Installers of small server rooms often have to house equipment that has no rack ears: a desktop computer, a UPS, a router. They need a fixed, vented shelf for a 19-inch four-post cabinet. It takes one rack unit and is screwed in once. The distance between front and rear posts differs from cabinet to cabinet, so one product has to suit the common range. Equipment may be much narrower than the cabinet and must still stand safely. It is cooled by natural airflow, indoors, and stays in place for years. The shelf must earth itself through its mounting, without a separate lead.

It is a trade accessory sold on price, so a low factory cost matters more than a decorative finish.

| Need | Target or limit |
|---|---|
| Yearly volume | 4,000 |
| Load, spread over the shelf | 80 kg; no lasting set after 100 kg |
| Height, empty and loaded | within one 44.45 mm rack unit |
| Rack interface, IEC 60297 / EIA-310 | holes 465.1 mm across and 31.75 mm apart in height; at least 450 mm between posts |
| Room at the posts | posts up to 3 mm thick, cage nuts reaching 8 mm behind them, M6 x 16 screws |
| Post depth, front face of front posts to rear face of rear posts | any setting from 670 to 820 mm |
| Largest equipment base | 380 mm wide, 580 mm deep |
| Openings for air | at least 10% of the supporting surface |
| Mass | 6.5 kg at most |
| Earth resistance, shelf to front mounting | 0.1 ohm at most |
| Factory cost | 30 dollars at most |

**Design reasoning**

**What 80 kg does at the deepest setting**

1. **The load goes to all four posts.** 80 kg is 785 N. Hung from the front posts alone, with its centre 290 mm back, it would pull each upper screw with about 785 x 290 / 31.75 / 2 = 3.6 kN. On four posts the ears share the vertical load. With the rails pushed in that is about 196 N an ear. Fully extended, the load sits nearer the front: about 236 N on each front ear and 156 N on each rear one.

2. **A full deck, not two side ledges.** Ledges weigh less, but a narrow router would fall between them. A deck 655 mm long takes the 580 mm equipment and still stays within the shortest post depth.

**Reaching any post depth**

3. **Two nested rails a side, clamped through slots.** Rows of holes would give only fixed steps, and cabinet posts can stand anywhere. The rear rail has two slots, each 175.5 mm long, around 5 mm screws. That allows 170 mm of travel, so the shelf suits posts 659 to 829 mm apart over their outer faces. The slot ends stop the rail on the screws. The screws stand 215 mm apart, which leaves a 39.5 mm bridge between the slots.

4. **The front ears belong to the rails, not to the tray.** Ears on the tray would save two pieces, but the installer would have to hold the whole shelf while screwing it to the posts. With separate rails, the rails go up first and the tray is lowered onto them. The front rail also gives the rear rail a deep channel to bear in: 339 mm of their flanges still overlap at full extension.

**Fitting three sheets into a 450 mm opening**

5. **Tray and rails are all 1.5 mm steel.** The tray is 442 mm over its walls. Two rail webs a side bring this to 448 mm, or about 448.7 mm with 70 micron coats. At 2 mm the shelf would weigh about 5.5 x 2 / 1.5 = 7.3 kg, over the limit. The sheet is S500MC, which yields at 500 MPa and bends to an inside radius of one thickness. The cheaper S355MC yields at 355 MPa, under the 388 MPa expected at 100 kg.

6. **The flanges stay behind the posts.** An M6 x 16 screw reaches 14.5 mm past a 1.5 mm ear, so the rail flanges stop 15.5 mm from it. Of the rails, only the webs pass between the posts. The tray's top flanges stop 10 mm short of its ends, which clears the cage nuts. The price is that the shelf, 473 mm wide behind the posts, goes in piece by piece.

**Keeping a loaded deck inside its unit**

7. **Folded ends instead of a welded stiffener.** A flat 1.5 mm deck, simply supported over 439 mm, would sag 5WL³/384EI = 22 mm, with 13 mm free beneath it. Each end is therefore folded 12.5 mm high with a 6.7 mm return. One fold with the deck up to the first vent has a second moment of about 1,000 mm⁴, against 184 mm⁴ for the whole flat deck. This adds no piece, which serves the cost. The front folds down, so equipment slides on. The rear folds up as a stop, and its return is welded to both walls.

8. **Slots that run across the shelf.** Three rows of 42 slots, 55 x 6 mm at 15 mm pitch, open 14% of the deck. The 9 mm strips between them run from wall to wall, the way the deck spans, and keep 60% of the section there.

**Rails that carry, slide and suit both sides**

9. **Front rail: a lipped channel, 40 x 15.5 mm.** The tray's top flange lies on it, with 0.5 mm of the unit left above. A rail of 40.6 mm would leave 0.2 mm, which the scatter of one bend, about 0.25 mm, can use up. The rail's 7 mm lips keep the rear rail in.

10. **Rear rail: a plain channel, 35.6 x 11.5 mm.** It has 0.7 mm of play above and below for bend scatter and coats. Where it leaves the front rail's flanges it carries about 156 N x 186 mm = 29 N·m. Over a section modulus of about 760 mm³ that is 38 MPa.

11. **The necks are the narrow places.** Round reliefs of 7.5 mm radius separate ear from flanges and leave 33 mm of web at the front and 28.6 mm at the rear. If the posts hold the ears rigidly, taking the whole load at mid-span is on the safe side: W·L/8 = 392 x 830 / 8 = 40.7 N·m. Over 1.5 x 28.6² / 6 = 204.5 mm³ that gives 199 MPa. Twist from the sagging deck comes on top.

12. **Both rails are symmetric about mid-height.** Turned over, each serves the other side. That makes 8,000 of each a year from one set of tools.

**Clamping and earthing with the same screws**

13. **Six M5 x 12 screws with serrated heads, and serrated flange nuts.** Heads sit inside the tray and leave 431.6 mm between them. Nuts sit in the open channel, within reach of an 8 mm spanner. The front screws hold tray and front rail only; the other four also clamp the rear rails. At an estimated 4 kN a screw and a friction of 0.1, two screws hold a rear rail with about 800 N when new. The coats in the clamp creep, so the hold left after years is still to be found by an ageing test.

14. **Bare lands carry the earth path.** The coat is masked under the heads, under the front nuts and on the front ears' seats.

15. **The tray fits only one way round.** The front screws stand 220 mm from the middle ones and the rear screws 215 mm. A reversed tray misses the front and rear holes by 5 mm.

**Making**

- Tray: turret punched, since one standard obround punch makes all the vents. It is then press braked, TIG welded at the rear corners, masked and powder coated. The returns are short so that the brake's punch can pass, and the corners have round-ended reliefs.
- Rails: blanked and pierced in one stroke, then press braked and powder coated, the front rail with masks. At 8,000 a year I estimate a saving of about 0.4 dollars a rail over laser cutting, tools included.
- Ear holes start about 3 mm from the bend, to stay off the brake's die.
- Bought: six screws, six nuts.

**Assembly**

1. Lay each front rail against a tray wall, under the top flange.
2. Slide a rear rail into it from behind.
3. Grease the bare lands and push three screws a side through from inside.
4. Run on the nuts, try the travel, push the rails in and tighten.
5. In the cabinet: take the tray off, screw the rails to the posts, lower the tray between them, then refit and tighten the six screws.

**Check against the brief**

Release waits for the trial bends, the clamps' ageing test, and the tests and pricing named below.

| Target | Verdict |
|---|---|
| 80 kg; no set after 100 kg | To be tested. At 80 kg I estimate about 310 MPa at the front necks, the tray's rear corners and the rear rails' rear screws, with small peaks above 355. At 100 kg these spots reach about 310 x 100 / 80 = 388 MPa. S355MC would take a set there; S500MC has about 110 MPa in hand, though the small peaks may still pass its 500. At the tray's rear corners the heat of the TIG welds lowers that yield; by how much must be measured on welded samples before release. S500MC costs more and springs back further, so trial bends must show that the webs still pass between the posts and that the rear rails still slide: two bends and two coats already take 2 x 0.25 + 2 x 0.07 = 0.64 mm of their 0.7 mm play |
| Height, empty | Met if the ears are centred on their screws: about 43.3 mm with coats. That leaves 0.5 mm above the tray's flanges, of which the scatter of one bend takes about 0.25 mm. The coated ears are 43.14 mm, within the standard's 43.65 mm panel; ears 0.6 mm higher would be 0.09 mm over it. The 7 mm holes let an ear sit nearly 0.5 mm too high, which with the bend scatter would put the flanges about 0.2 mm outside the unit, so the mounting instructions must have the ears centred |
| Height, loaded | To be tested. Estimated deck sag is 6 mm of the 13 mm free; the front fold is expected to stop about 1 mm above the unit's lower boundary. With a deck 1 mm lower it would come right down to it. The price is 1 mm of the room above the deck, and screw holes in the tray's walls that start 2.8 mm from the bend, just over the edge of the brake's die, so the screws must be tried in the first bent trays |
| Rack interface | Holes met: they take screws at 465.1 x 31.75 mm. Width over the webs to be tested, by the trial bends: 448.7 mm coated, and an estimated 449.6 mm with the bend scatter of S355MC, but S500MC springs back further |
| Room at the posts | Met: 15.5 mm to the rail flanges; at least 11.5 mm to the tray's, where post and nut need 11 and the screw's tip passes 1.1 mm below |
| Post depth | Travel met: 659 to 829 mm. Whether the rails slide freely in S500MC is to be tested, by the trial bends |
| Equipment base | Met: 431 mm between heads, 648 mm to the rear return |
| Openings | Met: 14% |
| Mass | Met: 5.5 kg |
| Earth | To be tested against 0.1 ohm, new and aged. The ears' bare seats need bare or plated metal to touch, so the mounting instructions must have painted front posts scraped there |
| Cost | Not costed, so the 30 dollars are not shown to be kept: sheet, work, coating and bought parts must be priced before release. One sheet thickness, one rail for both sides, blanked rails and no added stiffener serve it |

I accept two more trade-offs: fitting the tray needs free room above it, and the nuts must be reached from the side.

design.py (build123d, millimetres) builds the pieces and their assembly, and ends with product, the parts list, where each made piece names the folder of its shop programs. Its other words: bodies: what moves as one, the first standing still; joints: a tree, each at 0 in the pose drawn; stops: copies that meet at the end of a range; order: each copy with the way it comes from, and how far; show: about six seconds of the product at work; stands: false if it is held, hung or bolted down; mounted: what a wall, door or bench holds; carries: the load of its use; yearly: how many are made in a year; spec: the ratings, loads, sizes and flows of such a product; tools: tool points with their payload.

FILE: design.py
"""19-inch 1U vented four-post shelf: a tray on two telescopic rails."""
from math import pi, sqrt

from build123d import *


T = 1.5  # sheet, all pieces
R = 1.5  # inside radius of every bend, as a 9 mm vee gives it
BEND = R + T  # outside radius
K = 0.38  # share of the thickness at which a bend keeps its length
ALLOWANCE = pi / 2 * (R + K * T)  # flat length of a square bend

# Ears: IEC 60297 / EIA-310, 19 inch, 1U, for M6 screws in cage nuts
PANEL_W = 482.6
PANEL_H = 43  # the standard's panel is 43.65; the rest is for coats and bend scatter
RACK_HOLES_X = 465.1
RACK_HOLES_Z = 31.75
EAR_HOLE_L = 11
EAR_HOLE_W = 7
EAR_CORNER = 2.5
POST_ROOM = 15.5
NECK_L = T + POST_ROOM  # from an ear's face to the rails' flanges
NECK_H = PANEL_H - 2 * EAR_CORNER  # at an ear's bend
NOTCH_R = 7.5  # round relief between an ear's bend and its rail's flanges
NOTCH_DEEP = 0.5  # past the flanges' bends
DEPTH = 662  # over the ears, rails pushed in
TRAVEL = 170

# Tray
TRAY_W = 442
TRAY_L = 655
TRAY_H = PANEL_H
FLANGE_W = 15.5
FLANGE_BACK = 10  # the flanges stop short of both ends, clear of the posts and cage nuts
FLANGE_CORNER = 5
DECK_Z = 14.2  # keeps the front fold inside the unit under load
FOLD_W = TRAY_W - 2 * BEND
FOLD_H = 12.5
FOLD_RETURN = 6.7
WELD_GAP = 0.4  # the rear edge's return is TIG welded to both walls before coating
RETURN_W = TRAY_W - 2 * (T + WELD_GAP)
RELIEF = 5  # corner reliefs in the walls' bends
RELIEF_R = 1.6  # their round ends
VENT_L = 55
VENT_W = 6
VENT_PITCH = 15
VENT_COUNT = 42
VENT_ROWS = 3
VENT_ROW_PITCH = 178.5

# Rail fasteners: M5 x 12 pan head screws (head to ISO 7045) and DIN 6923 flange nuts, both toothed underneath
SCREW_D = 5
SCREW_L = 12
SCREW_LEAD = 0.8
SCREW_TIP = 0.6
HEAD_D = 9.5
HEAD_H = 3.7
HEAD_ROUND = 2.2
RECESS_D = 4.8
RECESS_DEEP = 2.7
RECESS_W = 1
NUT_AF = 8
NUT_H = 5
NUT_FLANGE_D = 11.8
NUT_FLANGE_H = 1
TEETH = 20  # they lock the clamp and carry the earth bond
TOOTH_L = 2
TOOTH_GAP = 0.6
TOOTH_DEEP = 0.25
SCREW_HOLE = 6  # takes up the scatter of two bends and the coat
SCREW_PITCH = 215
SCREW_KEY = 5  # the front screws stand so much further forward, and a tray turned end for end misses its holes
SCREW_YS = [TRAY_L / 2 - SCREW_PITCH - SCREW_KEY, TRAY_L / 2, TRAY_L / 2 + SCREW_PITCH]
SCREW_Z = PANEL_H / 2

# Earth bond: tray, screws, nuts, front rails, posts. The teeth sit on bare lands, and the front ears' seats are bare too
HEAD_LAND = 9  # on the tray, under each head
NUT_LAND = 11  # on the front rails, under the front nuts

# Front rail: a lipped channel
FRONT_X = TRAY_W / 2  # back of its web
FRONT_FACE = -4  # y of its ear's face
FRONT_START = FRONT_FACE + NECK_L  # of its flanges
FRONT_END = 657  # of its web, behind the rear ear
FRONT_H = TRAY_H - 2 * T
FRONT_W = 15.5
FRONT_TAPER_W = 9  # the flanges start this wide, and run aslant to the lips
LIP_H = 7
LIP_START = 23
LIP_TAPER_L = 7
END_CORNER = 2  # on the free ends of lips and flanges, which hands meet

# Rear rail: a plain channel that slides in the front rail
PLAY = 0.7  # a side, for the scatter of two bends and two coats
REAR_X = FRONT_X + T
REAR_FACE = FRONT_FACE + DEPTH
REAR_START = 132
REAR_END = REAR_FACE - NECK_L  # of the flanges of both rails
REAR_H = FRONT_H - 2 * (T + PLAY)
REAR_W = 11.5
REAR_HOLE_TRIM = T  # off the inner end of the ear's holes, to clear its bend
SLOT_L = TRAVEL + SCREW_D + 0.5
SLOT_YS = [y - TRAVEL / 2 for y in SCREW_YS[1:]]

NUT_XS = [REAR_X, REAR_X + T, REAR_X + T]  # the first nut sits on the front rail, the others clamp the rear rail
SIDES = {"right": 1, "left": -1}


def bent_strip(plane, *middle_line):
    """The section of the sheet, bent along a line through the middle of its thickness."""
    with BuildSketch(plane) as section:
        with BuildLine():
            FilletPolyline(*middle_line, radius=R + T / 2)
        trace(line_width=T)
    return section.sketch


def make_tray():
    wall, deck, top = (TRAY_W - T) / 2, DECK_Z - T / 2, TRAY_H - T / 2
    rim, slit = TRAY_W / 2 - T + FLANGE_W, RELIEF - RELIEF_R
    with BuildPart() as tray:
        # deck, walls and top flanges
        line = [(-rim, top), (-wall, top), (-wall, deck), (wall, deck), (wall, top), (rim, top)]
        extrude(bent_strip(Plane.XZ, *line), TRAY_L, dir=(0, 1, 0))
        # room for the posts and cage nuts
        with Locations((0, 0, TRAY_H), (0, TRAY_L, TRAY_H)):
            Box(PANEL_W, 2 * FLANGE_BACK, 2 * BEND, mode=Mode.SUBTRACT)
        corners = tray.edges().filter_by(Axis.Z).group_by(Axis.X)
        fillet(corners[0] + corners[-1], FLANGE_CORNER)
        # corner reliefs, and room for the end folds
        with Locations((0, 0, 0), (0, TRAY_L, 0)):
            Box(TRAY_W, 2 * slit, 2 * (DECK_Z + R), mode=Mode.SUBTRACT)
        # front edge folded down and back, rear edge up and forward
        bottom, lip = deck - FOLD_H + T, deck + FOLD_H - T
        for end, inward, z in ((0, 1, bottom), (TRAY_L, -1, lip)):
            line = [(slit, deck), (T / 2, deck), (T / 2, z), (FOLD_RETURN, z)]
            fold = bent_strip(Plane.YZ, *[(end + inward * y, h) for y, h in line])
            extrude(fold, FOLD_W / 2, both=True)
        # the rear return reaches the walls
        extrude(fold.split(Plane.XY.offset(lip - R - T / 2)), RETURN_W / 2, both=True)
        # round ends of the reliefs, fanned out round the walls' bends
        for s in SIDES.values():
            for y in (slit, TRAY_L - slit):
                bend_axis = Plane((s * FOLD_W / 2, y, DECK_Z + R), x_dir=(0, 1, 0), z_dir=(s, 0, -1))
                for reach in (R / 2, BEND + R / 2):
                    with BuildSketch(bend_axis.offset(reach)):
                        Ellipse(RELIEF_R, 0.95 * reach)
                loft(mode=Mode.SUBTRACT)
        # vents
        with BuildSketch(Plane.XY.offset(DECK_Z)):
            with Locations((0, TRAY_L / 2)):
                with GridLocations(VENT_ROW_PITCH, VENT_PITCH, VENT_ROWS, VENT_COUNT):
                    SlotOverall(VENT_L, VENT_W)
        extrude(amount=-T, mode=Mode.SUBTRACT)
        # screw holes in both walls
        with BuildSketch(Plane.YZ):
            with Locations(*[(y, SCREW_Z) for y in SCREW_YS]):
                Circle(SCREW_HOLE / 2)
        extrude(amount=TRAY_W / 2, both=True, mode=Mode.SUBTRACT)
    return tray.part


def notch_half(rise):
    """Half the width of a neck's relief, so far above its root."""
    return sqrt(rise * (2 * NOTCH_R - rise))


def rack_ear(web_x, face, inward, channel_h, hole_trim=0):
    """An ear, and the bent neck that joins it to a rail's channel."""
    tip, y, z, web = PANEL_W / 2 - web_x, face + inward * T / 2, (channel_h - T) / 2, channel_h / 2 - BEND
    start = face + inward * NECK_L
    notch = start - inward * notch_half(NOTCH_DEEP + ALLOWANCE)
    run_out = notch + inward * notch_half(NOTCH_DEEP)
    plate = Plane.XZ.offset(-y)
    with BuildPart() as ear:
        # neck, with its two round reliefs
        extrude(bent_strip(Plane.XY, (T / 2, run_out), (T / 2, y), (tip / 2, y)), NECK_H / 2, both=True)
        with BuildSketch(Plane.YZ):
            with Locations((notch, 0)):
                with GridLocations(0, 2 * (web - NOTCH_DEEP + NOTCH_R), 1, 2):
                    Circle(NOTCH_R)
        extrude(amount=T, mode=Mode.SUBTRACT)
        # the reliefs run on round the flanges' bends
        bends = bent_strip(Plane.XZ.offset(-run_out), (tip, -z), (T / 2, -z), (T / 2, z), (tip, z))
        extrude(bends.split(Plane.YZ.offset(BEND), Keep.BOTTOM), abs(start - run_out), dir=(0, inward, 0))
        for s in (1, -1):
            for angle in range(0, 91, 15):
                with BuildSketch(Location((BEND, notch, s * web), (0, s * angle, 0))):
                    with Locations((-R - T / 2, 0)):
                        Rectangle(2 * T, 2 * notch_half(NOTCH_DEEP + ALLOWANCE * angle / 90))
            loft(mode=Mode.SUBTRACT)
        # ear
        with BuildSketch(plate):
            with Locations(((BEND + tip) / 2, 0)):
                RectangleRounded(tip - BEND, PANEL_H, EAR_CORNER)
        extrude(amount=T / 2, both=True)
        with BuildSketch(plate):
            with Locations(((RACK_HOLES_X + hole_trim) / 2 - web_x, 0)):
                with GridLocations(0, RACK_HOLES_Z, 1, 2):
                    SlotOverall(EAR_HOLE_L - hole_trim, EAR_HOLE_W)
        extrude(amount=T / 2, both=True, mode=Mode.SUBTRACT)
    return ear.part


def make_front_rail():
    """Symmetric about its middle height: turned over, it serves the other side."""
    x, z, lip, web = FRONT_W - T / 2, (FRONT_H - T) / 2, FRONT_H / 2 - LIP_H, FRONT_H / 2 - BEND
    with BuildPart() as rail:
        line = [(x, -lip), (x, -z), (T / 2, -z), (T / 2, z), (x, z), (x, lip)]
        extrude(bent_strip(Plane.XZ.offset(-FRONT_START), *line), REAR_END - FRONT_START, dir=(0, 1, 0))
        fillet(rail.edges().filter_by(Axis.X).group_by(Axis.Y)[-1].filter_by_position(Axis.Z, -lip - T / 2, lip + T / 2), END_CORNER)
        # the web runs on behind the rear rail's neck
        with Locations((0, REAR_END, 0)):
            Box(T, FRONT_END - REAR_END, 2 * web, align=(Align.MIN, Align.MIN, Align.CENTER))
        fillet(rail.edges().filter_by(Axis.X).group_by(Axis.Y)[-1], END_CORNER)
        # slanted start of the flanges
        with BuildSketch():
            Polygon((FRONT_TAPER_W, FRONT_START), (FRONT_W, FRONT_START), (FRONT_W, LIP_START), (FRONT_W - BEND, LIP_START), align=None)
        extrude(amount=FRONT_H / 2, both=True, mode=Mode.SUBTRACT)
        # slanted start of the lips
        with BuildSketch(Plane.YZ.offset(FRONT_W)):
            end = LIP_START + LIP_TAPER_L
            Polygon((LIP_START, -web), (end, -lip), (end, lip), (LIP_START, web), align=None)
        extrude(amount=-T, mode=Mode.SUBTRACT)
        add(rack_ear(FRONT_X, FRONT_FACE, 1, FRONT_H))
        # screw holes
        with BuildSketch(Plane.YZ):
            with Locations(*[(y, 0) for y in SCREW_YS]):
                Circle(SCREW_HOLE / 2)
        extrude(amount=T, mode=Mode.SUBTRACT)
    return rail.part


def make_rear_rail():
    """Symmetric like the front rail, so one piece serves both sides."""
    z = (REAR_H - T) / 2
    with BuildPart() as rail:
        line = [(REAR_W, -z), (T / 2, -z), (T / 2, z), (REAR_W, z)]
        extrude(bent_strip(Plane.XZ.offset(-REAR_START), *line), REAR_END - REAR_START, dir=(0, 1, 0))
        fillet(rail.edges().filter_by(Axis.Z).group_by(Axis.X)[-1], END_CORNER)
        add(rack_ear(REAR_X, REAR_FACE, -1, REAR_H, REAR_HOLE_TRIM))
        # slots, whose ends stop the rail on the screws
        with BuildSketch(Plane.YZ):
            with Locations(*[(y, 0) for y in SLOT_YS]):
                SlotOverall(SLOT_L, SCREW_HOLE)
        extrude(amount=T, mode=Mode.SUBTRACT)
    return rail.part


UP = (Align.CENTER, Align.CENTER, Align.MIN)


def tooth_gaps(d):
    """The grooves between the teeth under a head or a flange."""
    with BuildSketch() as gaps:
        with PolarLocations(d / 2, TEETH):
            Rectangle(2 * TOOTH_L, TOOTH_GAP)
    return gaps.sketch


def make_screw():
    with BuildPart() as screw:
        Cylinder(HEAD_D / 2, HEAD_H, align=UP)
        fillet(screw.edges().sort_by(Axis.Z)[-1], HEAD_ROUND)
        extrude(tooth_gaps(HEAD_D), TOOTH_DEEP, mode=Mode.SUBTRACT)
        with Locations((0, 0, -SCREW_L)):
            Cylinder(SCREW_D / 2, SCREW_L, align=UP)
        chamfer(screw.edges().sort_by(Axis.Z)[0], SCREW_TIP)
        # cross recess
        for plane in (Plane.XZ, Plane.YZ):
            with BuildSketch(plane):
                floor = HEAD_H - RECESS_DEEP
                Polygon((-RECESS_D / 2, HEAD_H), (-RECESS_W, floor), (RECESS_W, floor), (RECESS_D / 2, HEAD_H), align=None)
            extrude(amount=RECESS_W / 2, both=True, mode=Mode.SUBTRACT)
    return screw.part


def make_nut():
    with BuildPart() as nut:
        with BuildSketch():
            RegularPolygon(NUT_AF / 2, 6, major_radius=False)
        extrude(amount=NUT_H)
        Cone(NUT_AF / 2 + 2 * NUT_H, (NUT_AF - SCREW_TIP) / 2, NUT_H, align=UP, mode=Mode.INTERSECT)  # takes the top corners off
        Cylinder(NUT_FLANGE_D / 2, NUT_FLANGE_H, align=UP)
        with Locations((0, 0, NUT_FLANGE_H)):
            Cone(NUT_FLANGE_D / 2, NUT_AF / 2, NUT_FLANGE_H, align=UP)
        Cylinder(SCREW_D / 2, NUT_H, align=UP, mode=Mode.SUBTRACT)
        extrude(tooth_gaps(NUT_FLANGE_D), TOOTH_DEEP, mode=Mode.SUBTRACT)
    return nut.part


if __name__ == "__main__":
    tray, front_rail, rear_rail, screw, nut = make_tray(), make_front_rail(), make_rear_rail(), make_screw(), make_nut()
    assembly = Compound(children=[
        Location((0, 0, 0)) * tray,  # Tray-1
        Location((FRONT_X, 0, SCREW_Z)) * front_rail,  # Front rail-1
        Location((-FRONT_X, 0, SCREW_Z), (0, 180, 0)) * front_rail,  # Front rail-2
        Location((REAR_X, 0, SCREW_Z)) * rear_rail,  # Rear rail-1
        Location((-REAR_X, 0, SCREW_Z), (0, 180, 0)) * rear_rail,  # Rear rail-2
        *[Location((s * (FRONT_X - T), y, SCREW_Z), (0, -s * 90, 0)) * screw for s in SIDES.values() for y in SCREW_YS],  # Screw
        *[Location((s * x, y, SCREW_Z), (0, s * 90, 0)) * nut for s in SIDES.values() for x, y in zip(NUT_XS, SCREW_YS)],  # Nut
    ])

GRADE = "S500MC to EN 10149-2, pickled"
STEEL = {"material": "structural steel S500", "finish": "black paint"}
RATED_KG = 80  # spread over the deck
SLACKEN = 360  # one turn of two nuts frees a rear rail
NUT_OFF = 360 * (SCREW_L - 3 * T) / SCREW_LEAD  # a nut leaves its screw

bodies, joints, stops, order = {"frame": ["Tray-1"]}, [], [], [{"put": ["Tray-1"]}]
for k, (side, s) in enumerate(SIDES.items()):
    front, rear, slide = f"Front rail-{k + 1}", f"Rear rail-{k + 1}", f"{side} rail"
    screws, nuts = ([f"{name}-{3 * k + i}" for i in (1, 2, 3)] for name in ("Screw", "Nut"))
    slack = {}
    # Each clamp is a screw in clearance holes and the nut on it. The front pair undoes too, but stays tight in use
    for i, place in ((1, "middle"), (2, "rear")):
        bolt, clamp = f"{side} {place} screw", f"{side} {place} nut"
        bodies[bolt], bodies[clamp], slack[clamp] = [screws[i]], [nuts[i]], SLACKEN
        axis = {"at": [s * NUT_XS[i], SCREW_YS[i], SCREW_Z], "axis": [s, 0, 0]}
        joints += [{"name": bolt, "type": "hinge", "on": "frame", "moves": bolt, **axis, "after": {clamp: SLACKEN}},
                   {"name": clamp, "type": "screw", "on": bolt, "moves": clamp, **axis, "pitch": SCREW_LEAD,
                    "range": [0, NUT_OFF], "comes_out": True}]
    bodies[slide] = [rear]
    joints.append({"name": slide, "type": "slide", "on": "frame", "moves": slide, "at": [s * REAR_X, SCREW_YS[1], SCREW_Z],
                   "axis": [0, 1, 0], "range": [0, TRAVEL], "after": slack, "holds_by": [nuts[1], rear]})
    stops += [{"joint": slide, "at": at, "between": [rear, screws[1]]} for at in (0, TRAVEL)]
    order += [{"put": [front], "from": [s, 0, 0], "travel": 30},
              {"put": [rear], "from": [0, 1, 0], "travel": 560},
              {"put": screws, "from": [-s, 0, 0], "travel": 30},
              {"put": nuts, "from": [s, 0, 0], "travel": 30}]
clamps, slides = ([j["name"] for j in joints if j["type"] == kind] for kind in ("screw", "slide"))

product = {
    "name": "19-inch 1U vented four-post rack shelf",
    "yearly": 4000,
    "pieces": {
        "Tray": {"folder": "tray", **STEEL},
        "Front rail": {"folder": "front_rail", **STEEL},
        "Rear rail": {"folder": "rear_rail", **STEEL},
        "Screw": {"bought": f"serrated pan head earthing screw M{SCREW_D} x {SCREW_L}, cross recess, class 8.8, black zinc plated",
                  "material": "steel, class 8.8", "finish": "blackened steel", "grams": 3.3,
                  "threads": [{"male": True, "d": SCREW_D, "pitch": SCREW_LEAD, "from": [0, 0, 0], "to": [0, 0, -SCREW_L]}]},
        "Nut": {"bought": "serrated flange nut M5, class 8, black zinc plated, DIN 6923", "material": "steel, class 8",
                "finish": "blackened steel", "grams": 2.1,
                "threads": [{"male": False, "d": SCREW_D, "pitch": SCREW_LEAD, "from": [0, 0, 0], "to": [0, 0, NUT_H]}]},
    },
    "bodies": bodies,
    "joints": joints,
    "stops": stops,
    "order": order,
    "show": [{"move": dict.fromkeys(clamps, SLACKEN), "seconds": 1.5},
             {"move": dict.fromkeys(slides, TRAVEL), "seconds": 3},
             {"move": dict.fromkeys(clamps, 0), "seconds": 1.5}],
    "carries": [{"on": ["Tray-1"], "newtons": round(RATED_KG * 9.81)}],
    "stands": False,
    # The posts hold the rails by their ears alone, with M6 screws and cage nuts that are not drawn
    "mounted": ["Front rail-1", "Front rail-2", "Rear rail-1", "Rear rail-2"],
    "spec": {"size": [PANEL_W, DEPTH, TRAY_H], "grams": 5500, "rated_kg": RATED_KG,
             # The flanges lie behind the posts, so the shelf goes in piece by piece, as a rail kit does: rails first, then the tray
             "mates": [["Front rail-1", "rack 19 rail"], ["Rear rail-1", "rack 19 rail"]],
             # A fixed shelf, no hot-swap unit: with the screws out, the tray is lifted by its folds into the room that its load has left
             "swap": {"pull": [0, 0, 1], "grip": "Tray-1", "tools": True, "undo": [f"Screw-{i}" for i in range(1, 7)]}},
}
